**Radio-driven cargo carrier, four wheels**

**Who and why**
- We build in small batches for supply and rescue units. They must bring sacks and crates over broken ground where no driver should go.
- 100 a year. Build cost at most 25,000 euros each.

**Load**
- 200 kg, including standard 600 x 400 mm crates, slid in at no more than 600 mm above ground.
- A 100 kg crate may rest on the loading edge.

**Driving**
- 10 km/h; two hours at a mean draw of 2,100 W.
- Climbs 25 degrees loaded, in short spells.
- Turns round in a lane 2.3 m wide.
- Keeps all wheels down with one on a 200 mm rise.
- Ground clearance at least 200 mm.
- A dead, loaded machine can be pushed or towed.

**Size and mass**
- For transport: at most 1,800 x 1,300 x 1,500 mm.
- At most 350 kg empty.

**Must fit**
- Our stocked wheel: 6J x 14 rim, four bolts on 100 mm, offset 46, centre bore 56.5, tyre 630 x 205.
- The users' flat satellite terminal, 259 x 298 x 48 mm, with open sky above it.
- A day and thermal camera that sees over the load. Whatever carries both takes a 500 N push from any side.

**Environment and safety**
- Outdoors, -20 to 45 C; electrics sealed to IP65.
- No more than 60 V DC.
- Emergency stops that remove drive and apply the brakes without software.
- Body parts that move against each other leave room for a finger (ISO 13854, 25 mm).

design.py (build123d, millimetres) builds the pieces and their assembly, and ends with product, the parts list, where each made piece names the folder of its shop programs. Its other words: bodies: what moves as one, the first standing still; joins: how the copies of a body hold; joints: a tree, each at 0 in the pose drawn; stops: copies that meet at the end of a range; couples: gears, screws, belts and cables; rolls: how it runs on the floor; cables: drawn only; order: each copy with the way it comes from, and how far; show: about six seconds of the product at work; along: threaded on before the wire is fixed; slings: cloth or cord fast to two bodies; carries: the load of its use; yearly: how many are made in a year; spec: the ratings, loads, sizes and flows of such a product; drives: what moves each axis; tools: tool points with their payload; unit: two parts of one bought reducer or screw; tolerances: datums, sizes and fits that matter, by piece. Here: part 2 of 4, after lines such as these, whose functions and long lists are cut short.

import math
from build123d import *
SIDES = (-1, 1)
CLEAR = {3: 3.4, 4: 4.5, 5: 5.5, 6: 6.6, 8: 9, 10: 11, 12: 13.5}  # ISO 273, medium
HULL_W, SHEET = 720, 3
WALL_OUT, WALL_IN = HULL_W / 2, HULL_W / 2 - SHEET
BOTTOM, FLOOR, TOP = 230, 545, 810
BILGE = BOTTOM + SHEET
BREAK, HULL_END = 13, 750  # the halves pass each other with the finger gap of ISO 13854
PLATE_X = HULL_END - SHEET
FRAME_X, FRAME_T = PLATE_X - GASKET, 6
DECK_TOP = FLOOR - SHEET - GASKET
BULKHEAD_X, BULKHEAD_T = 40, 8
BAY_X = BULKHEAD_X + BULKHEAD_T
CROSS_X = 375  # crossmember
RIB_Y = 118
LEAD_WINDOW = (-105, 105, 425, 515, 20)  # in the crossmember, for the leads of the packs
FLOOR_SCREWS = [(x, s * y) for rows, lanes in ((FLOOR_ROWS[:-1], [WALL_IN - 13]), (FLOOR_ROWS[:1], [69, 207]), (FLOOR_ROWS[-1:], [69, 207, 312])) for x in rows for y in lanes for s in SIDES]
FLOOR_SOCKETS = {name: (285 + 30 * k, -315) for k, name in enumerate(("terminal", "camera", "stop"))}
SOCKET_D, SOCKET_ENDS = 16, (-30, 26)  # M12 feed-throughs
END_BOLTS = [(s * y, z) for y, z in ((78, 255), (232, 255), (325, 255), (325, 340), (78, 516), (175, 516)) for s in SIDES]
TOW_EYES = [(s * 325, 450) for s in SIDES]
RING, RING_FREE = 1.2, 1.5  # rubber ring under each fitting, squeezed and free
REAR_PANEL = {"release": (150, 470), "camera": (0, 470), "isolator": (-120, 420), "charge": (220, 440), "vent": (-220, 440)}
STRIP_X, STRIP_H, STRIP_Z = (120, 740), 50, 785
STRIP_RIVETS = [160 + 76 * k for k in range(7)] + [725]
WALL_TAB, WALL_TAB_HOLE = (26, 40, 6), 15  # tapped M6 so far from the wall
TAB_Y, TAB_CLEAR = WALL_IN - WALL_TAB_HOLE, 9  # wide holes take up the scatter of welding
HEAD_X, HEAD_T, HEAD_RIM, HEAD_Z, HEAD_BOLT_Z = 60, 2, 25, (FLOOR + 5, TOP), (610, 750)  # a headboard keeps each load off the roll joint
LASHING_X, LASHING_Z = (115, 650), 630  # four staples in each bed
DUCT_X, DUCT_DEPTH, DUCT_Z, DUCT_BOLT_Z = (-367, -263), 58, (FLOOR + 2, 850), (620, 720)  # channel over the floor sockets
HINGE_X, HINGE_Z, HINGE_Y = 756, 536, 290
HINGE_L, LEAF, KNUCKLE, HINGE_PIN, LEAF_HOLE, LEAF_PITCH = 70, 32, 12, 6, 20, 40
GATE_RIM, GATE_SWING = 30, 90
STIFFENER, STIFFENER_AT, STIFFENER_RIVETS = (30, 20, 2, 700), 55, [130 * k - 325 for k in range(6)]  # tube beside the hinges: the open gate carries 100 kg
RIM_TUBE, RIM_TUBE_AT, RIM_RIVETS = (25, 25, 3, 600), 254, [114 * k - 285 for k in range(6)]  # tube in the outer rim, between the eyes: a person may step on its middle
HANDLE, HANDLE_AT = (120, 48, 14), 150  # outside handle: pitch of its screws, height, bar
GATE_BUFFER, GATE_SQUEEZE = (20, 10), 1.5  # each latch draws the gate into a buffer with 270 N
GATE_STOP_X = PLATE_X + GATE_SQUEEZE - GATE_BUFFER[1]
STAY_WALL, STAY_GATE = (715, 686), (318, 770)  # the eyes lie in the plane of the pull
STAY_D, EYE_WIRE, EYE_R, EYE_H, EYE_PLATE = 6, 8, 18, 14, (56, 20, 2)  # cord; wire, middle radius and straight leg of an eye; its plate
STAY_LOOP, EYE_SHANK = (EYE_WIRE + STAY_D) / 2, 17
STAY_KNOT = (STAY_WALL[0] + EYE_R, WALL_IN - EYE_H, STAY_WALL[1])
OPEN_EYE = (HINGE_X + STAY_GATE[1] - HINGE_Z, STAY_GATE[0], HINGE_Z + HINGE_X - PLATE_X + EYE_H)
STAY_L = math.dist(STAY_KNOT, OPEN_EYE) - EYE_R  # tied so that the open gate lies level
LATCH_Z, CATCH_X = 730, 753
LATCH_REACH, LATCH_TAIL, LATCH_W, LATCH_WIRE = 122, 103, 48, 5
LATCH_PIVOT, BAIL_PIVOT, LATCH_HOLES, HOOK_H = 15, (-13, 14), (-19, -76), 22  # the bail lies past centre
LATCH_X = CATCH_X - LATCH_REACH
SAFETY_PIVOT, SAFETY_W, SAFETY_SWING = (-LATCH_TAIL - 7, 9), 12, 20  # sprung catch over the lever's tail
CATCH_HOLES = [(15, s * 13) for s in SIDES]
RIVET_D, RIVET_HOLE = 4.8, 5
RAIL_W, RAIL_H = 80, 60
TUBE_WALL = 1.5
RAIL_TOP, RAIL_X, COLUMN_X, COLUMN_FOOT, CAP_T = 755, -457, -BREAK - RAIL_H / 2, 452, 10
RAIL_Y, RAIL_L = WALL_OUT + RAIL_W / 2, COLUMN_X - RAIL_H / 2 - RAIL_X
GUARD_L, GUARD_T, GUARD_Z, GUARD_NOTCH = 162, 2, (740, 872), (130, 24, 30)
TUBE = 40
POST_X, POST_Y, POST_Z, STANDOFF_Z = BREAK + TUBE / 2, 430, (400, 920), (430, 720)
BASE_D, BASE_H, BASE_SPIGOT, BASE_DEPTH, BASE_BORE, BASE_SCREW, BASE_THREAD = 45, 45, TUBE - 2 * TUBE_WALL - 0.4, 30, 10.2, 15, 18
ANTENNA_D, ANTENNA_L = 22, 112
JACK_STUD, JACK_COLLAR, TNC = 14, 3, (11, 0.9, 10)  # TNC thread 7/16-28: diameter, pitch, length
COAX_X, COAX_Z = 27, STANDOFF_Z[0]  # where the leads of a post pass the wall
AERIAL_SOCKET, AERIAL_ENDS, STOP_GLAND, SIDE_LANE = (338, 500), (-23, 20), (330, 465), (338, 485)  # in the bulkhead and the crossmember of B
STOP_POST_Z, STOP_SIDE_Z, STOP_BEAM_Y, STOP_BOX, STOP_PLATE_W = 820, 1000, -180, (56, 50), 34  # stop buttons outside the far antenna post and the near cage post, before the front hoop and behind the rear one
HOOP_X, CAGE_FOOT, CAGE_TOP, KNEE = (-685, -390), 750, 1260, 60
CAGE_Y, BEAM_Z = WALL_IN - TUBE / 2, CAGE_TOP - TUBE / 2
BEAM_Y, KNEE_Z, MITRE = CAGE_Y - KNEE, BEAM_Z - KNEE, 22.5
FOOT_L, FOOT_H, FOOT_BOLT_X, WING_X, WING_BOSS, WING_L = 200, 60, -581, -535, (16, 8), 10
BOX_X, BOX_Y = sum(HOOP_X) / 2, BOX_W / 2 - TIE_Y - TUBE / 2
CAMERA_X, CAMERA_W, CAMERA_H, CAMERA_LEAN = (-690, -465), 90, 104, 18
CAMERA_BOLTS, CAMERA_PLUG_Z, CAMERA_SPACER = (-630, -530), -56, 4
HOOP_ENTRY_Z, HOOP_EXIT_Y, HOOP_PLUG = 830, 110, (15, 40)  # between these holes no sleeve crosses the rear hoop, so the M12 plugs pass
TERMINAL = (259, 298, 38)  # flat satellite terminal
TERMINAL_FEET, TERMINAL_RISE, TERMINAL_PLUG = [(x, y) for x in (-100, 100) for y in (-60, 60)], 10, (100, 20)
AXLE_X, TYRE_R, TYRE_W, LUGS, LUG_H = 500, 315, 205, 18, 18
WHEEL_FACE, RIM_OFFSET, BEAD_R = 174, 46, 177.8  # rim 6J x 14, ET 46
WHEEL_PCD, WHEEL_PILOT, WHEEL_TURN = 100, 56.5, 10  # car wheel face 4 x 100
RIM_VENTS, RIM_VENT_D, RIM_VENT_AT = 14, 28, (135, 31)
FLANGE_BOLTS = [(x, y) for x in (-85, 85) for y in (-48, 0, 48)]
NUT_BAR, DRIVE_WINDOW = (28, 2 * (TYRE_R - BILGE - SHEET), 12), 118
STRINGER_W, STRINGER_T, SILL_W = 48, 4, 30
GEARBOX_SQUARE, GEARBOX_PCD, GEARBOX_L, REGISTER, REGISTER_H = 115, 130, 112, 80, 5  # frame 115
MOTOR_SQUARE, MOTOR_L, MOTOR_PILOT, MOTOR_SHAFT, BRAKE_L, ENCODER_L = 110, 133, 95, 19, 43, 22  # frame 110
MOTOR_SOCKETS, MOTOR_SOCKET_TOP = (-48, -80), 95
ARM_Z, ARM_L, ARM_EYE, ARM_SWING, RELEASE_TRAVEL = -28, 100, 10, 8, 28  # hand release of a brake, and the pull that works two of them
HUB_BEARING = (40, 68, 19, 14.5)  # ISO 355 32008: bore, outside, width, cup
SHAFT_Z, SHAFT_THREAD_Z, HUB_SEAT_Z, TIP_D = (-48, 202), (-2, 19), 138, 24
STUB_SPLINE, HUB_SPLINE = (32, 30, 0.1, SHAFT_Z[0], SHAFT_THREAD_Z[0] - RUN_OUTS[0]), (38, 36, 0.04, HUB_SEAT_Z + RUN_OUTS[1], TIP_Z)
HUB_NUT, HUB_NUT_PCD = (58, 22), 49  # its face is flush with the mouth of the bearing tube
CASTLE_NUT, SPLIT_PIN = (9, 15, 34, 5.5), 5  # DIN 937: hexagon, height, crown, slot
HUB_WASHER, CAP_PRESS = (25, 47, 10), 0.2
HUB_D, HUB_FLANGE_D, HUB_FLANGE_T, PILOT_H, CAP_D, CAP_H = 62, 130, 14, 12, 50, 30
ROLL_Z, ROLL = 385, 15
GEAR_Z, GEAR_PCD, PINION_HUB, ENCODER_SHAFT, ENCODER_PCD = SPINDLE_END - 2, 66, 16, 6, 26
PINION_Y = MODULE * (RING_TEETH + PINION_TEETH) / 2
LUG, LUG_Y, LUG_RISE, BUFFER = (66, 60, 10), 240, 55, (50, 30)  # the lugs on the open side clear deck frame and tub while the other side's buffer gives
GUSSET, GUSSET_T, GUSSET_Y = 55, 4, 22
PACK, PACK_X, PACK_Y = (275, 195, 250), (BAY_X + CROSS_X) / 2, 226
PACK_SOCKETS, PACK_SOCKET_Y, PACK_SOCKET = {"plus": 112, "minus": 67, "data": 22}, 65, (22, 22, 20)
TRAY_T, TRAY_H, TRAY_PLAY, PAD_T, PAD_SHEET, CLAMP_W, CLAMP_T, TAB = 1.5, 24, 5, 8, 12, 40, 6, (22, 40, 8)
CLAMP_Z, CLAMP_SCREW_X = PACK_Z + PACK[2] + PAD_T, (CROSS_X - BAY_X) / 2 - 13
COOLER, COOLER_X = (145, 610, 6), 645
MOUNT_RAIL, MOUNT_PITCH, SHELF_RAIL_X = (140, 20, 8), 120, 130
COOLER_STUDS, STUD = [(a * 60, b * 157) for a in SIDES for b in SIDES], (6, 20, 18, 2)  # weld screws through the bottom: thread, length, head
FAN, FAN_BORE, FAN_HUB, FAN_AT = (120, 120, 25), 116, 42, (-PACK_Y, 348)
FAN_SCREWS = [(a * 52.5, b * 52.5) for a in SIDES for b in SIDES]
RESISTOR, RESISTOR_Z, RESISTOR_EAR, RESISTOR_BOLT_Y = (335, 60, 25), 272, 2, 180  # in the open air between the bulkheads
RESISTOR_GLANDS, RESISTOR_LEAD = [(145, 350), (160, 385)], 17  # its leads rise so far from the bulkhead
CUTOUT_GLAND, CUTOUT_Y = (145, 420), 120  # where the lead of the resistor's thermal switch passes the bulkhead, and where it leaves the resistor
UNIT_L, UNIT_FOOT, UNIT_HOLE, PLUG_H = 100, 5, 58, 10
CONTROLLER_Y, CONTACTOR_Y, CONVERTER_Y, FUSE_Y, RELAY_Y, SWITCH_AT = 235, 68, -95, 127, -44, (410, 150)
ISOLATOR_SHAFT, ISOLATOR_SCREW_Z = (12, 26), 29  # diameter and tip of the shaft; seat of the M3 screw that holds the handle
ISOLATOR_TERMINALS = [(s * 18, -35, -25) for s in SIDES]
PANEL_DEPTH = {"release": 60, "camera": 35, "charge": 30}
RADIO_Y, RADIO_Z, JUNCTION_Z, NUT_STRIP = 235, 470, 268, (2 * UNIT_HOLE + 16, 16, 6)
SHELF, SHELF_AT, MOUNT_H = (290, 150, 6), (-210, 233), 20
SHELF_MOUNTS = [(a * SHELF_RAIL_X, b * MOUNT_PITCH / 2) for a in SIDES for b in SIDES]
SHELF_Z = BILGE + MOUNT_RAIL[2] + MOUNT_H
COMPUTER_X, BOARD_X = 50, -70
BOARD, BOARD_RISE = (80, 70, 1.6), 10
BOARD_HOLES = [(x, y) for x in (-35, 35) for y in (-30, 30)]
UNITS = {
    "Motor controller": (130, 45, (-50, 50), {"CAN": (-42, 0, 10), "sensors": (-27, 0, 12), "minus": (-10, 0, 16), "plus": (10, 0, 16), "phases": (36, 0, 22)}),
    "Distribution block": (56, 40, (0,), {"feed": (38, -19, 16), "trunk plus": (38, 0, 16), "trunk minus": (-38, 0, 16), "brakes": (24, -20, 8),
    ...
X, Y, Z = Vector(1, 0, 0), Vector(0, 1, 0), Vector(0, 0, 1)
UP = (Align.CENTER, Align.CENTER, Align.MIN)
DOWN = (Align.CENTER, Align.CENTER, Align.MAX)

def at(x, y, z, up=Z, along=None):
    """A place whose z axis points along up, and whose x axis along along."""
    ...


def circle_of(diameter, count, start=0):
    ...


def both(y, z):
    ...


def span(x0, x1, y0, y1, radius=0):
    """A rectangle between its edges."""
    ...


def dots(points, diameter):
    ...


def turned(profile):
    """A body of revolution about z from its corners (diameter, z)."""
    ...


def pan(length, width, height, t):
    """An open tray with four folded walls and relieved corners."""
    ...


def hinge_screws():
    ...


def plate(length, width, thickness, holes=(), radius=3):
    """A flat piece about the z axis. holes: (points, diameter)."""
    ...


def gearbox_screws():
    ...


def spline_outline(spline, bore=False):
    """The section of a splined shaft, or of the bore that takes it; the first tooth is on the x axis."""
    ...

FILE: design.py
# ======== Carriers of the packs and electrics


def make_pack_tray():
    with BuildPart() as part:
        add(pan(*[side + 2 * TRAY_T + TRAY_PLAY for side in PACK[:2]], TRAY_H, TRAY_T))
        with BuildSketch():
            with GridLocations(PACK[0] / 2 - 10, 0, 2, 1):
                RectangleRounded(PACK[0] / 2 - 35, PACK[1] - 45, 10)
        extrude(amount=TRAY_T, mode=Mode.SUBTRACT)
    return part.part


def make_clamp_tab():
    return plate(*TAB, [([(2, 0)], 8)], 0)


def make_pack_clamp():
    return plate(2 * CLAMP_SCREW_X + 22, CLAMP_W, CLAMP_T, [([(s * CLAMP_SCREW_X, 0) for s in SIDES], CLEAR[8])], 8)


def make_clamp_pad():
    return plate(PACK[0] - 20, CLAMP_W, PAD_SHEET)


def unit_screws(name, x=0, y=0):
    return [(x + s * UNIT_HOLE, y + row) for s in SIDES for row in UNITS[name][2]]


def make_mounting_rail():
    """Takes the studs of two rubber mounts."""
    return plate(*MOUNT_RAIL, [([(s * MOUNT_PITCH / 2, 0) for s in SIDES], 6)])


def make_cooling_plate():
    """Bedded on the tub's bottom in thermal paste, so that the controllers' heat goes straight out through the skin."""
    units = [("Motor controller", s * CONTROLLER_Y) for s in SIDES] + [("Distribution block", 0), ("Contactor", CONTACTOR_Y), ("Converter", CONVERTER_Y), ("Fuse", FUSE_Y), ("Brake relay", RELAY_Y)]
    return plate(*COOLER, [(COOLER_STUDS, CLEAR[6] + 1), ([p for name, y in units for p in unit_screws(name, 0, y)], 5)], 8)


def make_electronics_shelf():
    return plate(*SHELF, [(SHELF_MOUNTS, CLEAR[6]), (unit_screws("Computer", COMPUTER_X), 5), ([(BOARD_X + x, y) for x, y in BOARD_HOLES], 3)], 8)


def make_control_board():
    return plate(*BOARD, [(BOARD_HOLES, 3.2)])


# ======== Bought: wheels


def pressed(line, t, radius):
    """The section of a pressing: a line of (r, z) with rounded corners, thickened to its right."""
    points = [Vector(p) for p in line]
    ways = [(b - a).normalized() for a, b in zip(points, points[1:])]
    rights = [(a + b).cross(Z) / (1 + a.dot(b)) for a, b in zip(ways[:1] + ways, ways + ways[-1:])]
    back = [p + right * t for p, right in zip(points, rights)]
    with BuildSketch() as sketch:
        with BuildLine():
            FilletPolyline(*points, radius=radius)
            FilletPolyline(*back, radius=radius)
            Line(points[0], back[0])
            Line(points[-1], back[-1])
        make_face()
    return sketch.sketch


def make_rim():
    """Pressed steel car wheel; its mounting face is at z = 0."""
    with BuildPart() as part:
        with BuildSketch(Plane.XZ):
            add(pressed([(197, 43), (197, 30), (BEAD_R, 30), (BEAD_R, 10), (162, 0), (162, -34), (BEAD_R, -70), (BEAD_R, -122), (197, -122), (197, -135)], 3, 4))
            add(pressed([(WHEEL_PILOT / 2, 4), (68, 4), (96, 52), (116, 54), (160, 8), (160, -25)], 4, 10))
        revolve(axis=Axis.Z)
        with PolarLocations(WHEEL_PCD / 2, 4):
            Cone(7, 9.3, 4, align=UP, mode=Mode.SUBTRACT)
        with PolarLocations(0, RIM_VENTS):
            with Locations(Pos(RIM_VENT_AT[0], 0, RIM_VENT_AT[1]) * Rot(0, 45, 0)):
                Cylinder(RIM_VENT_D / 2, 14, mode=Mode.SUBTRACT)
        with Locations(Rot(0, 0, 180 / RIM_VENTS) * Pos(169, 0, 5) * Rot(0, -25, 0)):
            Cylinder(4, 32, align=UP)  # valve
    return part.part


def make_tyre():
    """Tractor tread; the chevrons on top point toward -x."""
    half, crown, ply = TYRE_W / 2, TYRE_R - LUG_H, 9
    mirrored = lambda side: side + [(r, -z) for r, z in side[::-1]]
    bar = [(-8, -16), (55, 28), (half + 2, 44), (half + 2, 76), (45, 56), (-8, 14)]
    with BuildPart() as lugs:
        for k in range(2 * LUGS):
            with BuildSketch(Plane(Rot(0, 0, 180 * k / LUGS) * at(0, 225, 0, Y, Z))):
                Polygon(*[((-1) ** k * across, along) for across, along in bar[::(-1) ** k]], align=None)
        extrude(amount=95)
        with BuildSketch(Plane.XZ):
            with BuildLine():
                FilletPolyline(*mirrored([(258, half), (TYRE_R - 10, half), (TYRE_R, 30)]), radius=38)
                Polyline(*mirrored([(258, half), (248, half - 10), (268, half - 17), (crown - 14, 72), (crown - 5, 45)]))
            make_face()
        revolve(axis=Axis.Z, mode=Mode.INTERSECT)
    with BuildPart() as part:
        with BuildSketch(Plane.XZ):
            with BuildLine():
                for inset, heel in ((0, 82), (ply, 68)):
                    side = [(200, heel), (228, half - 6 - inset), (crown - inset, half - 6 - inset)]
                    FilletPolyline(*mirrored(side), radius=45 - inset)
                for s in SIDES:
                    Polyline((200, s * 82), (196, s * 76), (BEAD_R + 4, s * 76), (BEAD_R, s * 72), (BEAD_R, s * 60), (200, s * 68))
            make_face()
        revolve(axis=Axis.Z)
        add(lugs.part)
    return part.part


def make_wheel_bolt():
    with BuildPart() as part:
        add(turned([(0, -16), (10.5, -16), (12, -15), (12, 0.4), (14.46, 0.4), (19.75, 5), (0, 5)]))
        with BuildSketch(Plane.XY.offset(5)):
            RegularPolygon(17 / 2, 6, major_radius=False)
        extrude(amount=11)
    return part.part


def make_hub_cap():
    with BuildPart() as part:
        Cylinder((CAP_D + CAP_PRESS) / 2, CAP_H, align=UP)
        fillet(part.edges().sort_by(Axis.Z)[-1], 6)
        offset(amount=-1, openings=part.faces().sort_by(Axis.Z)[0])
    return part.part


# ======== Bought: bearings, seals and drive units


def raceway(bearing, z):
    """The diameter of a cup's raceway, z from its back."""
    bore, outside, width, cup = bearing
    return outside - 0.2 * (outside - bore) - 0.45 * (cup - z)


def make_cup(bearing):
    _, outside, _, cup = bearing
    return turned([(raceway(bearing, 0), 0), (outside - 2, 0), (outside, 1), (outside, cup), (raceway(bearing, cup), cup)])


def make_cone(bearing):
    bore, outside, width, cup = bearing
    rib = bore + 0.3 * (outside - bore)
    return turned([(bore, 0), (rib - 2, 0), (rib - 2, 2), (raceway(bearing, 2) - 0.08, 2), (raceway(bearing, cup) - 0.08, cup), (rib + 4, cup + 1), (rib + 4, width), (bore + 2, width), (bore, width - 1)])


def make_shaft_seal(shaft, bore, width):
    """Type AS: the air side is at z = 0."""
    r, h = shaft / 2, (bore + 0.2 - shaft) / 2
    shape = [(0, 0.04), (0.2, 0), (0.93, 0), (1, 0.1), (1, 0.9), (0.93, 1), (0.74, 1), (0.72, 0.28), (0.26, 0.28), (0.28, 0.9), (0.17, 0.95), (0, 0.72), (0.14, 0.25), (0, 0.1)]
    return turned([(2 * (r + a * h), b * width) for a, b in shape])


def make_ring_nut(thread, outside, width):
    with BuildPart() as part:
        add(turned([(thread, 0), (outside - 8, 0), (outside, 2), (outside, width), (thread, width)]))
        with PolarLocations(outside / 2, 4):
            Box(5, 6, 2 * width, mode=Mode.SUBTRACT)
    return part.part


def make_wheel_ring_nut():
    """A pin spanner sets it by the holes in its face; the four screws between them then clamp its thread."""
    outside, width = HUB_NUT
    with BuildPart() as part:
        add(turned([(HUB_BEARING[0], 0), (outside - 8, 0), (outside, 2), (outside, width), (HUB_BEARING[0], width)]))
        with Locations(*[(x, y, width) for x, y in circle_of(HUB_NUT_PCD, 4)]):
            Cylinder(4.3 / 2, 6, align=DOWN, mode=Mode.SUBTRACT)
        with Locations(*[(x, y, width - 3) for x, y in circle_of(HUB_NUT_PCD, 4, 45)]):
            add(make_washer(6.6, 7.4, 3), mode=Mode.SUBTRACT)
            add(hexagon(3, 3), mode=Mode.SUBTRACT)
    return part.part


def make_hub_nut():
    body, height, crown, gap = CASTLE_NUT
    with BuildPart() as part:
        add(hexagon(ACROSS[TIP_D], body))
        Cylinder(crown / 2, height, align=UP)
        Hole(TIP_D / 2)
        with Locations((0, 0, body)), PolarLocations(0, 3, 0, 180):
            Box(crown + 1, gap, height, align=UP, mode=Mode.SUBTRACT)
    return part.part


def make_split_pin():
    """Along z through the shaft, with its legs opened over the nut's crown."""
    wire, crown = SPLIT_PIN - 0.4, CASTLE_NUT[2] / 2
    with BuildPart() as part:
        with Locations((0, 0, -crown - 1)):
            Cylinder(wire / 2, crown + TIP_D / 2 + 3.5, align=UP)
        with Locations(at(2, 0, TIP_D / 2 + 5.4, Y)):
            Cylinder(wire, 4)
            Cylinder(wire / 2, 2 * wire, mode=Mode.SUBTRACT)
        with Locations((0, 0, -crown)):
            Box(4, 20, 2, align=DOWN)
    return part.part


def make_lock_washer(bore, ring, teeth, t, tab, nut):
    """DIN 5406. The tab stands in the shaft's slot, and one tooth is bent up into a slot of the nut."""
    bent = nut / 2 - 2.3
    with BuildPart() as part:
        with BuildSketch():
            Circle(ring / 2)
            with PolarLocations(0, 11, -150, 330):
                add(span(0, teeth / 2, -2.5, 2.5))
            add(span(-bent - t, 0, -2.5, 2.5))
            Circle(bore / 2 + 0.1, mode=Mode.SUBTRACT)
            add(span(bore / 2 - 2 * t, bore / 2 + 1, -tab / 2, tab / 2))
        extrude(amount=t)
        extrude(span(-bent - t, -bent, -2.5, 2.5), 6)
    return part.part


def make_key(width, height, length, _):
    with BuildPart() as part:
        with BuildSketch():
            SlotOverall(length, width)
        extrude(amount=height)
        chamfer(part.edges().filter_by(Plane.XY), 0.6)
    return part.part


def make_gearbox_case():
    with BuildPart() as part:
        for z, side in ((-18, GEARBOX_SQUARE), (-GEARBOX_L, MOTOR_SQUARE)):
            with Locations((0, 0, z)):
                add(plate(side, side, 18, [(gearbox_screws(), 8)], 10))
        Cylinder(MOTOR_SQUARE / 2 - 1, GEARBOX_L, align=DOWN)
        add(turned([(0, 0), (REGISTER, 0), (REGISTER, -6), (54, -6), (54, -12), (60, -12), (60, -61), (40, -61), (40, -68), (46, -68), (46, -102), (40, -102),
                    (40, 4 - GEARBOX_L), (MOTOR_PILOT, 4 - GEARBOX_L), (MOTOR_PILOT, -GEARBOX_L), (0, -GEARBOX_L)]), mode=Mode.SUBTRACT)
    return part.part


def make_gearbox_output():
    """Planet carrier with its splined hollow shaft."""
    with BuildPart() as part:
        add(turned([(0, -8), (STUB_SPLINE[0] - 4, -8), (STUB_SPLINE[0] + 2, -7), (53.9, -7), (53.9, -12.05), (59.9, -12.05), (59.9, -60.95), (20.1, -60.95), (20.1, -55), (0, -55)]))
        extrude(Plane.XY.offset(-52) * spline_outline(STUB_SPLINE, bore=True), 45, mode=Mode.SUBTRACT)
    return part.part


def make_gearbox_input():
    """Sun shaft with its keyed bore."""
    with BuildPart() as part:
        add(turned([(0, -55.1), (20, -55.1), (20, -61.05), (39.9, -61.05), (39.9, -68.05), (45.9, -68.05), (45.9, -101.95), (39.9, -101.95), (39.9, -107), (MOTOR_SHAFT, -107), (MOTOR_SHAFT, -72), (0, -72)]))
        extrude(Plane.XY.offset(-107) * span(0, MOTOR_SHAFT / 2 + 2.8, -3, 3), 35, mode=Mode.SUBTRACT)
    return part.part


def make_motor_stator():
    """The flange face is at z = 0, and the motor lies toward -z."""
    with BuildPart() as part:
        with Locations((0, 0, -10)):
            add(plate(MOTOR_SQUARE, MOTOR_SQUARE, 10, [(gearbox_screws(), CLEAR[8])], 10))
        Cylinder(MOTOR_SQUARE / 2 - 1, MOTOR_L, align=DOWN)
        Cylinder(MOTOR_PILOT / 2 - 0.02, 3, align=UP)
        with Locations((0, MOTOR_SOCKET_TOP - PLUG_H - 20, sum(MOTOR_SOCKETS) / 2)):
            Box(50, 40, 64)  # terminal box with the power and signal sockets
        with Locations(*[at(0, MOTOR_SOCKET_TOP, z, Y) for z in MOTOR_SOCKETS]):
            Cylinder(11, PLUG_H, align=DOWN)
        add(turned([(0, 3), (25.1, 3), (25.1, -22), (64, -22), (64, -112), (25.1, -112), (25.1, -MOTOR_L), (0, -MOTOR_L)]), mode=Mode.SUBTRACT)
    return part.part


def make_motor_rotor():
    """Shaft with its key, magnets, brake disc and encoder stub."""
    tail = -MOTOR_L - BRAKE_L - ENCODER_L + 5
    with BuildPart() as part:
        add(turned([(0, 38), (MOTOR_SHAFT - 2, 38), (MOTOR_SHAFT, 37), (MOTOR_SHAFT, 3), (25, 3), (25, -22.05), (34, -22.05), (34, -25), (62.6, -25), (62.6, -109), (34, -109), (34, -111.95), (25, -111.95),
                    (25, -MOTOR_L - 0.3), (76, -MOTOR_L - 0.3), (76, -MOTOR_L - 7), (14, -MOTOR_L - 7), (14, tail), (0, tail)]))
        with Locations(at(MOTOR_SHAFT / 2 - 3.5, 0, 22, X, Z)):
            add(make_key(6, 6, 25, 0))
    return part.part


def make_motor_brake():
    with BuildPart() as part:
        add(turned([(80, 0), (103, 0), (103, 2 - BRAKE_L), (99, -BRAKE_L), (24, -BRAKE_L), (24, -7.3), (80, -7.3)]))
        with Locations(*[at(s * 44, 0, ARM_Z, s * X) for s in SIDES]):
            Cylinder(6.1 / 2, 10, align=UP, mode=Mode.SUBTRACT)
    return part.part


def make_brake_arm():
    """Hand release: a yoke on two pins, which lifts the armature when its eye is drawn away from the motor."""
    with BuildPart() as part:
        with BuildSketch(Plane.XY.offset(ARM_Z)):
            Circle(55)
            add(span(-3, 3, 0, ARM_L))
            Circle(52.5, mode=Mode.SUBTRACT)
            add(span(-60, 60, -60, -6), mode=Mode.SUBTRACT)
            with Locations((0, ARM_L)):
                Circle(ARM_EYE / 2)
                Circle(2.5 / 2, mode=Mode.SUBTRACT)
        extrude(amount=ARM_EYE / 2, both=True)
        with Locations(*[at(s * 44.1, 0, ARM_Z, s * X) for s in SIDES]):
            Cylinder(6 / 2, 10, align=UP)
    return part.part


def make_release_guide():
    """Holds the ratchet, the switch and the ends of two Bowden cables."""
    with BuildPart() as part:
        add(panel_body(30, 8, PANEL_DEPTH["release"]))
        add(turned([(0, 8), (8.1, 8), (8.1, -15), (14.1, -15), (14.1, -21 - RELEASE_TRAVEL), (0, -21 - RELEASE_TRAVEL)]), mode=Mode.SUBTRACT)
    return part.part


def make_release_handle():
    with BuildPart() as part:
        add(turned([(0, 38), (8, 38), (8, -15 - RELEASE_TRAVEL), (14, -15 - RELEASE_TRAVEL), (14, -21 - RELEASE_TRAVEL), (0, -21 - RELEASE_TRAVEL)]))
        with Locations(at(0, 0, 38, X)):
            Cylinder(8, 76)
    return part.part


def make_motor_encoder():
    return turned([(14.2, 0), (48, 0), (48, 2 - ENCODER_L), (44, -ENCODER_L), (0, -ENCODER_L), (0, 3 - ENCODER_L), (14.2, 3 - ENCODER_L)])


def make_encoder_body():
    with BuildPart() as part:
        add(turned([(6.1, 0), (36, 0), (36, 32), (14, 32), (14, 42), (0, 42), (0, 24), (6.1, 24), (6.1, 18), (20.1, 18), (20.1, 12), (6.1, 12)]))
        with Locations(*circle_of(ENCODER_PCD, 3, 90)):
            Cylinder(3 / 2, 7, align=UP, mode=Mode.SUBTRACT)
    return part.part


def make_encoder_shaft():
    with BuildPart() as part:
        add(turned([(0, -20), (ENCODER_SHAFT - 1, -20), (ENCODER_SHAFT - 0.02, -19.5), (ENCODER_SHAFT - 0.02, 12.05), (20, 12.05), (20, 17.95), (0, 17.95)]))
        with Locations((ENCODER_SHAFT / 2, 0, -20)):
            Box(1, ENCODER_SHAFT, 15, align=UP, mode=Mode.SUBTRACT)
    return part.part


def make_stop_buffer():
    return turned([(0, -LUG[2]), (10, -LUG[2]), (10, 0), (BUFFER[0], 0), (BUFFER[0], BUFFER[1] - 3), (BUFFER[0] - 6, BUFFER[1]), (0, BUFFER[1])])


def make_grease_nipple():
    with BuildPart() as part:
        add(turned([(0, -5.5), (6, -5.5), (6, 3), (4.5, 4), (4.5, 6), (6.5, 7.5), (6.5, 8.5), (3, 10.5), (0, 10.5)]))
        add(hexagon(7, 3))
    return part.part


# ======== Bought: hinges, latches and eyes


def hinge_leaf(way, knuckles, hole):
    """The pin lies along x; the leaf's back is at z = -KNUCKLE / 2."""
    with BuildPart() as part:
        with BuildSketch(Plane.XY.offset(-KNUCKLE / 2)):
            add(span(-HINGE_L / 2, HINGE_L / 2, *sorted((way * (KNUCKLE / 2 + 0.5), way * LEAF))))
            for x0, x1 in knuckles:
                add(span(x0, x1, *sorted((0, way * LEAF))))
            add(dots([(s * LEAF_PITCH / 2, way * LEAF_HOLE) for s in SIDES], hole), mode=Mode.SUBTRACT)
        extrude(amount=SHEET)
        for x0, x1 in knuckles:
            with Locations(at(x0, 0, 0, X)):
                Cylinder(KNUCKLE / 2, x1 - x0, align=UP)
        with Locations(at(0, 0, 0, X)):
            Cylinder(HINGE_PIN / 2 + 0.05 * (way > 0), HINGE_L, mode=Mode.SUBTRACT if way > 0 else Mode.ADD)
    return part.part


def make_hinge_fixed_leaf():
    return hinge_leaf(-1, [(-HINGE_L / 2, -15.2), (15.2, HINGE_L / 2)], CLEAR[6])


def make_hinge_moving_leaf():
    return hinge_leaf(1, [(-15, 15)], RIVET_HOLE)


LEVER_W, LEVER_R = 32, 12


def make_latch_base():
    """The lever's pivot stands over the origin, and the bail reaches toward +x."""
    wide, ear = LEVER_W - 2 * SHEET - 0.4, LEVER_R - SHEET - 0.5
    with BuildPart() as part:
        with BuildSketch(Plane.XZ):
            add(dots([(0, LATCH_PIVOT)], 2 * ear))
            add(span(-ear, ear, 0, LATCH_PIVOT))
        extrude(amount=wide / 2, both=True)
        Box(3 * ear, wide - 2 * SHEET, 3 * LATCH_PIVOT, align=UP, mode=Mode.SUBTRACT)
        x, z = SAFETY_PIVOT
        extrude(span(x - 12, ear, -wide / 2, wide / 2), SHEET)
        with Locations(*[(x, s * (SAFETY_W / 2 + 1.2)) for s in SIDES]):
            Box(10, 2, z + 4, align=UP)
        with Locations(at(x, 0, z, Y)):
            Cylinder(3 / 2, SAFETY_W + 5)
        with Locations(at(0, 0, LATCH_PIVOT, Y)):
            Cylinder(3, LEVER_W + 1)
        with Locations(*[(x, 0, SHEET) for x in LATCH_HOLES]):
            Hole(RIVET_HOLE / 2, SHEET)
    return part.part


def make_latch_lever():
    top = LATCH_PIVOT + LEVER_R
    with BuildPart() as part:
        with BuildSketch(Plane.XZ):
            add(dots([(0, LATCH_PIVOT)], 2 * LEVER_R))
            Polygon((0, top), (0, LATCH_PIVOT - LEVER_R), (-22, 5), (-LATCH_TAIL, top - 9), (-LATCH_TAIL, top), align=None)
            add(dots([(0, LATCH_PIVOT)], 6.1), mode=Mode.SUBTRACT)
            add(dots([BAIL_PIVOT], LATCH_WIRE + 0.1), mode=Mode.SUBTRACT)
        extrude(amount=LEVER_W / 2, both=True)
        with BuildSketch(Plane.XZ):
            add(span(-LATCH_TAIL, 0, 0, top - SHEET))
            add(span(0, LEVER_R, 0, top))
        extrude(amount=LEVER_W / 2 - SHEET, both=True, mode=Mode.SUBTRACT)
    return part.part


def make_latch_safety():
    """Its spring snaps it over the shut lever; a thumb presses it back."""
    (x, z), top = SAFETY_PIVOT, LATCH_PIVOT + LEVER_R + 0.2
    with BuildPart() as part:
        with BuildSketch(Plane.XZ):
            add(dots([SAFETY_PIVOT], 8))
            Polygon((x + 3, z), (x + 6, top), (x + 10.5, top), (x + 10.5, top + 0.8), (x + 5, top + 6), (x + 1, top + 6), (x - 1, z + 9), (x - 12, z + 9), (x - 12, z + 6), (x - 3, z), align=None)
            add(dots([SAFETY_PIVOT], 3.1), mode=Mode.SUBTRACT)
        extrude(amount=SAFETY_W / 2, both=True)
    return part.part


def make_latch_bail():
    """A threaded U in two trunnions. Its nuts set the pull, 2 mm either way."""
    (x, z), y, end = BAIL_PIVOT, (LATCH_W - LATCH_WIRE) / 2, LATCH_REACH + LATCH_WIRE / 2
    with BuildPart() as part:
        with BuildLine():
            path = FilletPolyline((x - 11, -y, z), (end, -y, z), (end, y, z), (x - 11, y, z), radius=6)
        with BuildSketch(Plane((x - 11, -y, z), z_dir=X)):
            Circle(LATCH_WIRE / 2)
        sweep(path=path)
        with Locations(*[at(x, s * y, z, -s * Y) for s in SIDES]):
            Cylinder(LATCH_WIRE / 2 - 0.05, y - LEVER_W / 2 + SHEET, align=UP)
            Box(8, 8, 8)
        with Locations(*[at(x + 4 * way, s * y, z, way * X) for s in SIDES for way in SIDES]):
            add(hexagon(8, 4))
    return part.part


def make_latch_catch():
    with BuildPart() as part:
        with BuildSketch():
            add(span(0, 24, -LATCH_W / 2, LATCH_W / 2, 4))
            add(dots(CATCH_HOLES, RIVET_HOLE), mode=Mode.SUBTRACT)
        extrude(amount=SHEET)
        with BuildSketch(Plane.XZ):
            Polygon((1, 0), (1, SHEET), (0, SHEET), (0, HOOK_H - 4), (2.5, HOOK_H - 2.5), (2.5, HOOK_H), (0, HOOK_H), (-SHEET, HOOK_H - SHEET), (-SHEET, 2), (-1, 0), align=None)
        extrude(amount=11, both=True)
    return part.part


def make_eye_bolt(thread, length, collar, outer, inner):
    """DIN 580; the ring lies in the xz plane."""
    with BuildPart() as part:
        add(turned([(0, -length), (thread - 1.2, -length), (thread, 0.6 - length), (thread, 0), (collar, 0), (collar, 0.25 * collar), (0.6 * collar, 0.3 * collar), (0, 0.3 * collar)]))
        with Locations(at(0, 0, outer / 2 + 1.5, Y)):
            Torus((outer + inner) / 4, (outer - inner) / 4)
    return part.part


def make_staple(shank=0):
    """A U of round wire in the xz plane, on a plate that spreads its pull; its legs run on below by shank."""
    with BuildPart() as part:
        with BuildLine(Plane.XZ) as path:
            Line((-EYE_R, -shank), (-EYE_R, EYE_H))
            ThreePointArc((-EYE_R, EYE_H), (0, EYE_H + EYE_R), (EYE_R, EYE_H))
            Line((EYE_R, EYE_H), (EYE_R, -shank))
        with BuildSketch(Plane((-EYE_R, 0, -shank))):
            Circle(EYE_WIRE / 2)
        sweep(path=path.wire())
        add(plate(*EYE_PLATE, radius=8))
    return part.part


def make_gate_eye_plate():
    return plate(*EYE_PLATE, [(both(EYE_R, 0), CLEAR[8])], 8)


def make_gate_handle():
    """A bow along x, with a tapped hole in each foot."""
    pitch, height, bar = HANDLE
    with BuildPart() as part:
        with BuildSketch(Plane.XZ) as outline:
            add(span(-(pitch + bar) / 2, (pitch + bar) / 2, 0, height))
            fillet(outline.vertices().group_by(Axis.Y)[-1], 10)
            add(span((bar - pitch) / 2, (pitch - bar) / 2, -1, height - bar), mode=Mode.SUBTRACT)
        extrude(amount=bar / 2, both=True)
        with Locations(*both(pitch / 2, 0)):
            Cylinder(6 / 2, 12, align=UP, mode=Mode.SUBTRACT)
    return part.part


def make_front_stay():
    """Taut, along z, with a loop at each end."""
    with BuildPart() as part:
        with Locations((0, 0, STAY_LOOP)):
            Cylinder(STAY_D / 2, STAY_L - 2 * STAY_LOOP, align=UP)
        with Locations(at(0, 0, 0, Y), at(0, 0, STAY_L, X)):
            Torus(STAY_LOOP - 0.2, STAY_D / 2 - 0.2)
    return part.part


def make_rear_stay():
    """The same cord, hanging in a bight from the wall's eye behind the shut gate."""
    across, rise = STAY_KNOT[1] - STAY_GATE[0], STAY_GATE[1] - EYE_R - STAY_KNOT[2]
    sag = (STAY_L - rise - math.pi * across / 2) / 2
    with BuildPart() as part:
        with BuildSketch(Plane.XY.offset(-sag)):
            Circle(STAY_D / 2)
        revolve(axis=Axis((across / 2, 0, -sag), -Y), revolution_arc=180)
        for x, top in ((0, 0), (across, rise)):
            with Locations((x, 0, -sag)):
                Cylinder(STAY_D / 2, sag + top - STAY_LOOP, align=UP)
        with Locations(at(0, 0, 0, X), at(across, 0, rise, Y)):
            Torus(STAY_LOOP - 0.2, STAY_D / 2 - 0.2)
    return part.part


def make_wing_screw():
    with BuildPart() as part:
        add(turned([(0, -WING_L), (8, -WING_L), (8, 0), (16, 0), (12.5, 10), (0, 10)]))
        with BuildSketch(Plane.XZ) as wings:
            Polygon((-6, 2), (6, 2), (21, 13), (17, 21), (4, 9), (-4, 9), (-17, 21), (-21, 13), align=None)
            fillet(wings.vertices().filter_by(lambda v: abs(v.X) > 10), 3.5)
        extrude(amount=2.2, both=True)
    return part.part


# ======== Bought: electrics


def make_antenna():
    with BuildPart() as part:
        add(turned([(0, TNC[2] + 2), (TNC[0], TNC[2] + 2), (TNC[0], 0), (ANTENNA_D + 4, 0), (ANTENNA_D + 4, 8), (ANTENNA_D, 10), (ANTENNA_D - 2, ANTENNA_L), (0, ANTENNA_L)]))
        fillet(part.edges().filter_by(GeomType.CIRCLE).sort_by(Axis.Z)[-1], 7)
    return part.part


def make_antenna_jack():
    """Screwed into the base before that goes on the post. Its lead ends in an SMA plug, 9 mm across."""
    with BuildPart() as part:
        add(turned([*shank(12, JACK_STUD), (TNC[0], JACK_COLLAR), (TNC[0], JACK_COLLAR + TNC[2]), (0, JACK_COLLAR + TNC[2])]))
        add(hexagon(ACROSS[12], JACK_COLLAR))
    return part.part


def make_aerial_socket():
    """With a plug on either end; its collar is on z = 0."""
    low, high = AERIAL_ENDS
    with BuildPart() as part:
        add(turned([(0, low), (9, low), (9, -8), (12, -8), (12, 0), (9, 0), (9, high), (0, high)]))
        add(hexagon(15, 5))
    return part.part


def camera_face():
    """The middle of the bezel, on the front that leans toward the ground."""
    lean, drop = math.radians(CAMERA_LEAN), 0.6 * CAMERA_H
    return at(CAMERA_X[0] + drop * math.tan(lean), 0, -drop, Vector(-math.cos(lean), 0, -math.sin(lean)), Y)


def make_camera():
    front, back = CAMERA_X
    with BuildPart() as part:
        with BuildSketch(Plane.XZ):
            Polygon((front, 0), (back, 0), (back, -CAMERA_H), (front + CAMERA_H * math.tan(math.radians(CAMERA_LEAN)), -CAMERA_H), align=None)
        extrude(amount=CAMERA_W / 2, both=True)
        fillet(part.edges(), 4)
        with Locations(*[(x, 0) for x in CAMERA_BOLTS]):
            Hole(6 / 2, 16)
        with Locations(at(back, 0, CAMERA_PLUG_Z, X)):
            Cylinder(HOOP_PLUG[0] / 2, HOOP_PLUG[1], align=UP)  # M12 socket with its plug
    return part.part


def make_camera_bezel():
    with BuildPart() as part:
        with BuildSketch():
            SlotOverall(76, 42, rotation=90)
            add(dots([(0, s * 16) for s in SIDES], 28), mode=Mode.SUBTRACT)
        extrude(amount=8)
    return part.part


def make_camera_window():
    return turned([(0, 0), (28, 0), (28, 4), (0, 4)])


def make_satellite_terminal():
    with BuildPart() as part:
        with Locations((0, 0, TERMINAL_RISE)):
            add(plate(*TERMINAL, radius=12))
        with Locations(*TERMINAL_FEET):
            Cylinder(8, TERMINAL_RISE, align=UP)
            Cylinder(5 / 2, TERMINAL_RISE + 2, align=UP, mode=Mode.SUBTRACT)
        with Locations((*TERMINAL_PLUG, TERMINAL_RISE)):
            Cylinder(HOOP_PLUG[0] / 2, HOOP_PLUG[1], align=DOWN)  # M12 socket with its plug, reached under the box
    return part.part


def make_battery_pack():
    with BuildPart() as part:
        Box(*PACK, align=UP)
        fillet(part.edges(), 5)
        with Locations(*[(x, s * PACK_SOCKET_Y, PACK[2]) for x in PACK_SOCKETS.values() for s in SIDES]):
            Box(*PACK_SOCKET, align=UP)  # shrouded sockets, in a row on either side
        with Locations((-PACK_SOCKETS["plus"] + 10, PACK_SOCKET_Y, PACK[2])):
            add(plate(50, 30, 16))  # cover of the fuse between the cells and the plus sockets
        for s in SIDES:  # handles, beside the clamp
            with BuildSketch(Plane((0, s * (CLAMP_W / 2 + 16), PACK[2]), x_dir=X, z_dir=-Y)):
                add(span(-65, 65, -10, 40, 10))
                add(span(-55, 55, 0, 30, 4), mode=Mode.SUBTRACT)
            extrude(amount=6, both=True)
    return part.part


def make_unit(name):
    """A boxed unit on its foot plate, with its plugs on top."""
    width, height, _, plugs = UNITS[name]
    with BuildPart() as part:
        add(plate(2 * UNIT_HOLE + 16, width, UNIT_FOOT, [(unit_screws(name), CLEAR[5])]))
        add(plate(UNIT_L, width - 2, height, radius=5))
        for x, y, diameter in plugs.values():
            with Locations((x, y, height)):
                Cylinder(diameter / 2, PLUG_H, align=UP)
    return part.part


def panel_body(collar, rise, depth):
    """A fitting for a 22 mm hole: its collar is on z = 0."""
    return turned([(0, -depth), (20, -depth), (20, -14), (22, -13), (22, 0), (collar, 0), (collar, rise - 2), (collar - 4, rise), (0, rise)])


def make_stop_button_head():
    with BuildPart() as part:
        add(turned([(0, 11), (18, 11), (18, 20), (40, 22), (40, 39), (0, 39)]))
        fillet(part.edges().filter_by(GeomType.CIRCLE).sort_by(Axis.Z)[-1], 8)
    return part.part


def make_stop_button():
    """The sealed station: its lid is at z = 0, and its lead comes in through the back."""
    width, height = STOP_BOX
    with BuildPart() as part:
        with Locations((0, 0, -height)):
            add(plate(NUT_STRIP[0], STOP_PLATE_W, UNIT_FOOT, [(both(UNIT_HOLE, 0), CLEAR[5])]))
            add(plate(72, width, height, radius=6))
        add(turned([(0, 0), (30, 0), (30, 9), (26, 11), (0, 11)]))
    return part.part


def make_brake_resistor():
    with BuildPart() as part:
        add(plate(*RESISTOR))
        add(plate(2 * RESISTOR_BOLT_Y + 20, RESISTOR[1] - 10, RESISTOR_EAR, [(both(RESISTOR_BOLT_Y, 0), CLEAR[6] + 1)]))
    return part.part


def make_fan_frame():
    """Draws from z = 0 and blows toward +z."""
    with BuildPart() as part:
        add(plate(*FAN, [([(0, 0)], FAN_BORE), (FAN_SCREWS, CLEAR[4])], 6))
        with Locations((0, 0, FAN[2])):
            Cylinder(FAN_HUB / 2, 3, align=DOWN)
            with PolarLocations(0, 2, 45, 180):
                Box(FAN_BORE + 2, 4, 3, align=DOWN)
        add(turned([(0, 8), (12, 8), (12, 12), (8, 12), (8, FAN[2]), (0, FAN[2])]))
    return part.part


def make_fan_rotor():
    with BuildPart() as part:
        with Locations((0, 0, 11)), PolarLocations(37, 7):
            Box(36, 24, 1.5, rotation=(40, 0, 0))
        add(turned([(0, 1), (FAN_HUB, 1), (FAN_HUB, 21), (8.1, 21), (8.1, 12.05), (12.1, 12.05), (12.1, 7.95), (0, 7.95)]))
    return part.part


def make_isolator():
    """Put in from behind the panel, whose back is at z = 0. The terminals point toward -y."""
    with BuildPart() as part:
        with Locations((0, 0, -45)):
            add(plate(70, 70, 45, radius=8))
        shaft, tip = ISOLATOR_SHAFT
        add(turned([(0, 0), (22, 0), (22, 14), (shaft, 14), (shaft, tip), (3, tip), (3, tip - 8), (0, tip - 8)]))
        with Locations(*[at(*terminal, -Y) for terminal in ISOLATOR_TERMINALS]):
            Cylinder(8, PLUG_H, align=UP)
    return part.part


def make_isolator_key():
    with BuildPart() as part:
        with Locations((0, 0, 15)):
            add(plate(60, 20, 22, radius=9))
        Cylinder(ISOLATOR_SHAFT[0] / 2, ISOLATOR_SHAFT[1], align=UP, mode=Mode.SUBTRACT)
        Hole(3.4 / 2)
        with Locations((0, 0, ISOLATOR_SCREW_Z)):
            Cylinder(6.5 / 2, 10, align=UP, mode=Mode.SUBTRACT)
    return part.part


def make_rubber_mount():
    return turned([*shank(6, 7), (25, 0), (25, MOUNT_H), (6, MOUNT_H), (6, MOUNT_H - 10), (0, MOUNT_H - 10)])


def make_grommet(hole, bore, wall=SHEET):
    lip = hole + 2.5
    return turned([(bore, 3), (lip, 3), (lip, 0), (hole, 0), (hole, -wall), (lip, -wall), (hole, -wall - 3), (bore, -wall - 3)])


def make_edge_trim():
    """Lines the window that the packs' leads pass."""
    grown = lambda by: span(*[size + s * by for size, s in zip(LEAD_WINDOW, (-1, 1, -1, 1, 1))])
    with BuildPart() as part:
        extrude(grown(0), SHEET)
        for z in (-2, SHEET):
            extrude(Plane.XY.offset(z) * grown(2), 2)
        extrude(grown(-3), 2 * SHEET, both=True, mode=Mode.SUBTRACT)
    return part.part


def make_tray_trim():
    """Rides on a tray's rim: it leads the pack in, and gives where the case is up to 2 mm oversize."""
    length, width = [side + 4 * TRAY_T + TRAY_PLAY for side in PACK[:2]]
    with BuildPart() as part:
        with BuildSketch(Plane.XY.offset(TRAY_H - 8)):
            RectangleRounded(length, width, 4)
            RectangleRounded(*PACK[:2], 4, mode=Mode.SUBTRACT)
        extrude(amount=11)
        chamfer(part.faces().sort_by(Axis.Z)[-1].inner_wires()[0].edges(), 4)
        add(make_pack_tray(), mode=Mode.SUBTRACT)
    return part.part

def make_floor_socket():
    """With a plug on either end; its collar is on z = 0."""
    low, high = SOCKET_ENDS
    with BuildPart() as part:
        add(turned([(0, low), (14, low), (14, -11), (SOCKET_D, -10), (SOCKET_D, 0), (15, 0), (15, high), (0, high)]))
        add(hexagon(ACROSS[SOCKET_D], 4))
    return part.part


def make_gland():
    with BuildPart() as part:
        add(turned([(0, -8), (12, -8), (12, 0), (14, 0), (14, 16), (10, 20), (0, 20)]))
        add(hexagon(15, 5))
        Hole(5.4 / 2)
    return part.part


# ======== Bought: fasteners


def hexagon(across, height):
    with BuildPart() as part:
        with BuildSketch():
            RegularPolygon(across / 2, 6, major_radius=False)
        extrude(amount=height)
    return part.part


ACROSS = {6: 10, 8: 13, 10: 16, 12: 18, 16: 20, 22: 27, 24: 36}
CAP_HEADS = {3: (5.5, 2.5), 4: (7, 3), 5: (8.5, 4), 6: (10, 5), 8: (13, 6)}  # ISO 4762: head, key
BUTTON_HEADS = {6: (10.5, 3.3, 4), 10: (17.5, 5.5, 6)}  # ISO 7380: head, height, key


def shank(d, length):
    return [(0, -length), (d - min(1.2, 0.24 * d), -length), (d, min(0.6, 0.12 * d) - length), (d, 0)]


def socket_screw(profile, key):
    height = profile[-1][1]
    with BuildPart() as part:
        add(turned(profile))
        with Locations((0, 0, 0.45 * height)):
            add(hexagon(key, height), mode=Mode.SUBTRACT)
    return part.part


def make_cap_screw(d, length):
    head, key = CAP_HEADS[d]
    return socket_screw([*shank(d, length), (head, 0), (head, 0.9 * d), (0.9 * head, d), (0, d)], key)


def make_button_screw(d, length):
    head, height, key = BUTTON_HEADS[d]
    return socket_screw([*shank(d, length), (head, 0), (head, 0.15 * height), (0.9 * head, 0.4 * height), (0.7 * head, 0.75 * height), (0.45 * head, height), (0, height)], key)


def make_hex_bolt(d, length, head, collar=0):
    """ISO 4017, or with a collar DIN 6921."""
    with BuildPart() as part:
        add(turned([*shank(d, length), *[(collar, 0), (collar, 1.1), (d, 2.6), (0, 2.6)] * bool(collar), *[(0, 0)] * (not collar)]))
        add(hexagon(ACROSS[d], head))
    return part.part


def make_nut(d, height):
    with BuildPart() as part:
        add(hexagon(ACROSS[d], height))
        Hole(d / 2)
    return part.part


def make_lock_nut(d, body, height):
    with BuildPart() as part:
        add(hexagon(ACROSS[d], body))
        Cylinder(0.46 * ACROSS[d], height, align=UP)
        Hole(d / 2)
    return part.part


def make_washer(bore, outside, thickness):
    return turned([(bore, 0), (outside, 0), (outside, thickness), (bore, thickness)])


def make_sealing_ring(bore, outside):
    low, high = (RING - RING_FREE) / 2, (RING + RING_FREE) / 2
    return turned([(bore, low), (outside, low), (outside, high), (bore, high)])


def make_set_screw():
    return turned([*shank(4, 6), (0, 0)])


def make_weld_stud():
    """Its head is welded tight all round under the tub."""
    d, length, head, height = STUD
    return turned([*shank(d, length), (head, 0), (head, height - 1), (head - 2, height), (0, height)])


def make_gate_buffer():
    d, height = GATE_BUFFER
    return turned([*shank(6, WALL_TAB[2]), (d, 0), (d, height - 1), (d - 2, height), (0, height)])


def make_rivet(grip=2 * SHEET):
    back = -grip
    return turned([(0, 1.2), (3, 2), (7, 1.6), (10, 0.7), (10, 0), (RIVET_D, 0), (RIVET_D, back), (7, back - 0.5), (7, back - 2.5), (5, back - RIVET_D), (0, back - RIVET_D)])


def make_standoff(d, across, length, stud=0):
    """Tapped at the top; at the bottom a stud, or tapped too."""
    with BuildPart() as part:
        add(hexagon(across, length))
        with Locations((0, 0, length)):
            Hole(d / 2, 2.5 * d)
        if stud:
            Cylinder(d / 2, stud, align=DOWN)
        else:
            Cylinder(d / 2, 2.5 * d, align=UP, mode=Mode.SUBTRACT)
    return part.part


# ======== Where each copy stands. Lists run from half A to half B, and from wheel 1 to wheel 4.

HALVES = A, B = [Rot(0, 0, 180), Location()]
WHEELS = [at(way * AXLE_X, s * WALL_OUT, TYRE_R, s * Y, -s * X) for way in SIDES for s in SIDES]
SHAFTS = [wheel * Rot(0, 0, WHEEL_TURN) for wheel in WHEELS]
MOTORS = [wheel * Pos(0, 0, -GEARBOX_L) for wheel in WHEELS]
BRAKES = [motor * Pos(0, 0, -MOTOR_L) for motor in MOTORS]
JOINT = at(0, 0, ROLL_Z, X)
ENCODER = JOINT * Pos(0, PINION_Y, 0)
BUFFERS = [Pos(0, 0, ROLL_Z) * Rot(-s * ROLL, 0, 0) * Pos(0, s * LUG_Y, LUG_RISE - BUFFER[1]) for s in SIDES]
GATES = [A * Pos(HINGE_X, 0, HINGE_Z) * Rot(0, GATE_SWING, 0) * Pos(-HINGE_X, 0, -HINGE_Z), B]
LATCHES = [at(LATCH_X, s * WALL_OUT, LATCH_Z, s * Y) for s in SIDES]
CATCHES = [latch * Pos(LATCH_REACH, 0) for latch in LATCHES]
HINGES = [at(HINGE_X, s * HINGE_Y, HINGE_Z, X) for s in SIDES]
POSTS = [at(POST_X, s * POST_Y, 0, Z, s * Y) for s in SIDES]
PACKS = [Pos(PACK_X, s * PACK_Y, 0) for s in SIDES]
BOX = Pos(BOX_X, BOX_Y, CAGE_TOP)
CAMERA = Pos(0, 0, CAGE_TOP - TUBE - CAMERA_SPACER)
COOLER_TOP = Pos(COOLER_X, 0, BILGE + COOLER[2])
SHELF_TOP = Pos(*SHELF_AT, SHELF_Z + SHELF[2])
BOARD_PLACE = SHELF_TOP * Pos(BOARD_X, 0, BOARD_RISE)
REAR = {name: at(HULL_END, y, z, X) for name, (y, z) in REAR_PANEL.items()}
PANEL_HOLES = [REAR[name] for name in ("release", "camera", "charge", "vent")]
ON_RING = Pos(0, 0, RING)
ISOLATOR, RELEASE = REAR["isolator"] * Pos(0, 0, -SHEET - RING) * Rot(0, 0, 90), REAR["release"] * ON_RING
# The buttons of the two hoops stand back to back, and a lead joins them through both beams.
BEAM_SEATS, STOP_LINK = [[at(x + s * k * TUBE / 2, STOP_BEAM_Y, BEAM_Z, s * k * X) for s, x in zip(SIDES, HOOP_X)] for k in (1, -1)]
STOP_SEATS = [*BEAM_SEATS, at(HOOP_X[1], -CAGE_Y - TUBE / 2, STOP_SIDE_Z, -Y, Z), POSTS[1] * at(TUBE / 2, 0, STOP_POST_Z, X, Z)]
STOPS = [seat * Pos(0, 0, NUT_STRIP[2] + STOP_BOX[1]) for seat in STOP_SEATS]
GLAND_SEATS = [A * at(BAY_X, y, z, X) for y, z in RESISTOR_GLANDS + [CUTOUT_GLAND]] + [at(BAY_X, *STOP_GLAND, X)]
AERIAL_SEATS = [at(BAY_X, y, z, X) for y, z in both(*AERIAL_SOCKET)]
FANS = [half * at(CROSS_X + SHEET, *FAN_AT, X) for half in HALVES]
RESISTOR_SEAT, SWITCH_SEAT = at(-BULKHEAD_X, 0, RESISTOR_Z, X), at(*SWITCH_AT, BILGE, Z, Y)
TURNED_OVER = Rot(180, 0, 0)


def taut(s):
    wall, gate = [Vector(-x, -s * y, z) for x, y, z in (STAY_KNOT, OPEN_EYE)]
    return at(*wall, gate - wall, Y.cross(gate - wall))


def each(frames, *places):
    return [frame * place for frame in frames for place in places]


def pattern(frames, points, z=0, over=False):
    return each(frames, *[Pos(x, y, z) * (TURNED_OVER if over else Location()) for x, y in points])


PLACES = {
    # hull
    "Tub A": [Location()], "Tub B": [B], "Bulkhead A": [A], "Bulkhead B": [B], "Front plate": [A], "Rear plate": [B], "Floor A": [A], "Floor B": [B],
    "Crossmember": HALVES, "End frame": HALVES, "Deck frame": HALVES, "End gasket": HALVES, "Floor gasket": HALVES,
    "Rib": each(HALVES, *[Pos(0, s * RIB_Y) for s in SIDES]),
    "Nut bar": pattern(WHEELS, [(x, 0) for x, y in FLANGE_BOLTS if y == 0], -SHEET - NUT_BAR[2]),
    "Stringer": [at(0, s * WALL_IN, TYRE_R + NUT_BAR[1] / 2 + STRINGER_T * (way * s > 0), -way * s * Z, way * X) for way in SIDES for s in SIDES],
    "Sill strip": [Pos(way * AXLE_X, s * (WALL_IN - SHEET - SILL_W / 2), BILGE) for way in SIDES for s in SIDES],
    "Stop lug": [Pos(LUG[0] / 2 - BULKHEAD_X, s * LUG_Y, ROLL_Z + LUG_RISE) for s in SIDES] + each(BUFFERS, Pos(BULKHEAD_X - LUG[0] / 2, 0, -LUG[2]) * Rot(0, 0, 180)),
    "Stop buffer": BUFFERS,
    "Lug gusset": [Pos(-BULKHEAD_X, s * LUG_Y + k * GUSSET_Y, ROLL_Z + LUG_RISE + LUG[2]) for s in SIDES for k in SIDES] + each(BUFFERS, *[at(BULKHEAD_X, k * GUSSET_Y, -LUG[2], -Z, -X) for k in SIDES]),
    "Wall tab": [at(x - k * HEAD_T, TAB_Y, z, -k * X, Y) for k, x in zip(SIDES, DUCT_X) for z in DUCT_BOLT_Z]
                + each(HALVES, *[at(x, s * TAB_Y, z, -X, s * Y) for x, z in [(GATE_STOP_X, LATCH_Z)] + [(HEAD_X - HEAD_T, z) for z in HEAD_BOLT_Z] for s in SIDES]),
    "Headboard": each(HALVES, at(HEAD_X, 0, sum(HEAD_Z) / 2, -X)), "Headboard bolt": each(HALVES, *[at(HEAD_X, s * TAB_Y, z, X) for z in HEAD_BOLT_Z for s in SIDES]),
    "Lead guard": [at(sum(DUCT_X) / 2, WALL_IN - DUCT_DEPTH, sum(DUCT_Z) / 2, Y, Z)], "Guard bolt": [at(x, TAB_Y, z, k * X) for k, x in zip(SIDES, DUCT_X) for z in DUCT_BOLT_Z],
    "Lashing staple": each(HALVES, *[at(x, s * WALL_IN, LASHING_Z, -s * Y) for x in LASHING_X for s in SIDES]),
    "Top strip": [Pos(0, s * (WALL_IN - SHEET / 2)) for s in SIDES],
    "Strip rivet": [at(x, s * WALL_OUT, STRIP_Z, s * Y) for s in SIDES for x in STRIP_RIVETS],
    "End bolt": each(HALVES, *[at(HULL_END, y, z, X) for y, z in END_BOLTS]),
    "Towing eye": each(HALVES, *[at(HULL_END, y, z, X, Z) for y, z in TOW_EYES]),
    "Towing eye nut": each(HALVES, *[at(FRAME_X - FRAME_T, y, z, -X) for y, z in TOW_EYES]),
    "Floor screw": pattern(HALVES, FLOOR_SCREWS, FLOOR),
    "Floor spacer": pattern(HALVES, FLOOR_SCREWS, DECK_TOP),
    "End spacer": each(HALVES, *[at(FRAME_X, y, z, X) for y, z in END_BOLTS + hinge_screws()]), "Eye spacer": each(HALVES, *[at(FRAME_X, y, z, X) for y, z in TOW_EYES]),
    "Socket seal": pattern([A], FLOOR_SOCKETS.values(), FLOOR), "Floor socket": pattern([A], FLOOR_SOCKETS.values(), FLOOR + RING),
    "Socket nut": pattern([A], FLOOR_SOCKETS.values(), FLOOR - SHEET, True),
    "Trunk grommet": each(HALVES, at(CROSS_X + SHEET, 0, ROLL_Z, X)), "Edge trim": [at(CROSS_X, 0, 0, X)],
    # gates
    "Gate": each(GATES, at(PLATE_X, 0, HINGE_Z, X)),
    "Gate stiffener": each(GATES, at(HULL_END + STIFFENER[1] / 2, -STIFFENER[3] / 2, HINGE_Z + STIFFENER_AT, Y, Z)),
    "Rim tube": each(GATES, at(HULL_END + RIM_TUBE[1] / 2, -RIM_TUBE[3] / 2, HINGE_Z + RIM_TUBE_AT, Y, Z)),
    "Rim rivet": each(GATES, *[at(PLATE_X, y, HINGE_Z + RIM_TUBE_AT, -X) for y in RIM_RIVETS]),
    "Gate handle": each(GATES, at(HULL_END, 0, HINGE_Z + HANDLE_AT, X)),
    "Handle screw": each(GATES, *[at(PLATE_X, y, z, -X) for y, z in both(HANDLE[0] / 2, HINGE_Z + HANDLE_AT)]),
    "Stiffener rivet": each(GATES, *[at(PLATE_X, y, HINGE_Z + STIFFENER_AT, -X) for y in STIFFENER_RIVETS]),
    "Gate buffer": each(HALVES, *[at(GATE_STOP_X, s * TAB_Y, LATCH_Z, X) for s in SIDES]),
    "Hinge fixed leaf": each(HALVES, *HINGES), "Hinge moving leaf": each(GATES, *HINGES),
    "Hinge screw": each(HALVES, *[at(HULL_END + SHEET, y, z, X) for y, z in hinge_screws()]),
    "Hinge rivet": each(GATES, *[at(PLATE_X, y, HINGE_Z + LEAF_HOLE, -X) for y, _ in hinge_screws()]),
    "Latch base": each(HALVES, *LATCHES), "Latch lever": each(HALVES, *LATCHES), "Latch bail": each(HALVES, *LATCHES), "Latch safety": each(HALVES, *LATCHES),
    "Latch rivet": pattern(each(HALVES, *LATCHES), [(x, 0) for x in LATCH_HOLES], -SHEET, True),
    "Latch catch": each(GATES, *CATCHES), "Catch rivet": pattern(each(GATES, *CATCHES), CATCH_HOLES, SHEET),
    "Wall eye": each(HALVES, *[at(STAY_WALL[0], s * WALL_IN, STAY_WALL[1], -s * Y, X) for s in SIDES]),
    "Gate eye": each(GATES, *[at(PLATE_X, s * STAY_GATE[0], STAY_GATE[1], -X, -Z) for s in SIDES]),
    "Gate eye plate": each(GATES, *[at(HULL_END, y, z, X, Z) for y, z in both(*STAY_GATE)]),
    "Gate eye nut": each(GATES, *[at(HULL_END + EYE_PLATE[2], y, z + k * EYE_R, X) for y, z in both(*STAY_GATE) for k in SIDES]),
    "Front stay": [taut(s) for s in SIDES], "Rear stay": [at(STAY_KNOT[0], s * STAY_KNOT[1], STAY_KNOT[2], Z, -s * Y) for s in SIDES],
    # side rails and antenna posts
    "Side rail": [at(RAIL_X, s * RAIL_Y, RAIL_TOP - RAIL_H / 2, X) for s in SIDES],
    "Side column": [at(COLUMN_X, s * RAIL_Y, COLUMN_FOOT, Z, Y) for s in SIDES],
    "Column cap": [Pos(COLUMN_X, s * RAIL_Y, RAIL_TOP) for s in SIDES],
    "Lashing eye": [Pos(COLUMN_X, s * RAIL_Y, RAIL_TOP + CAP_T) for s in SIDES],
    "Guard plate": [Pos(RAIL_X, s * (WALL_OUT + RAIL_W + GUARD_T / 2)) for s in SIDES],
    "Post standoff": [at(POST_X, s * WALL_OUT, z, s * Y) for s in SIDES for z in STANDOFF_Z],
    "Antenna post": [POSTS[0] * Pos(0, 0, POST_Z[0])], "Stop post": [POSTS[1] * Pos(0, 0, POST_Z[0])], "Antenna base": each(POSTS, Pos(0, 0, POST_Z[1])),
    "Antenna jack": each(POSTS, Pos(0, 0, POST_Z[1] + BASE_H)), "Antenna": each(POSTS, Pos(0, 0, POST_Z[1] + BASE_H + JACK_COLLAR)),
    "Antenna base screw": each(POSTS, at(-TUBE / 2, 0, POST_Z[1] - BASE_SCREW, -X)),
    "Lead grommet": [at(COAX_X, s * WALL_IN, COAX_Z, -s * Y) for s in SIDES] + [at(CROSS_X + SHEET, y, z, X) for y, z in both(*SIDE_LANE)],
    "Tube grommet": STOP_LINK + STOP_SEATS + each(POSTS, at(TUBE_WALL - TUBE / 2, 0, COAX_Z, X)),
    "Hoop grommet": [at(HOOP_X[1] + TUBE / 2, CAGE_Y, HOOP_ENTRY_Z, X), at(HOOP_X[1], HOOP_EXIT_Y, CAGE_TOP - TUBE, -Z)],
    "Gland seal": GLAND_SEATS + AERIAL_SEATS, "Lead gland": each(GLAND_SEATS, ON_RING), "Aerial socket": each(AERIAL_SEATS, ON_RING),
    # cage, box and camera
    "Cage post": [at(x, s * CAGE_Y, CAGE_FOOT, Z, s * Y) for x in HOOP_X for s in SIDES][:-2], "Side post": [at(HOOP_X[1], -CAGE_Y, CAGE_FOOT, Z, -Y)], "Lead post": [at(HOOP_X[1], CAGE_Y, CAGE_FOOT, Z, Y)],
    "Cage knee": [at(x, s * CAGE_Y, KNEE_Z, Z - s * Y, Z + s * Y) for x in HOOP_X for s in SIDES],
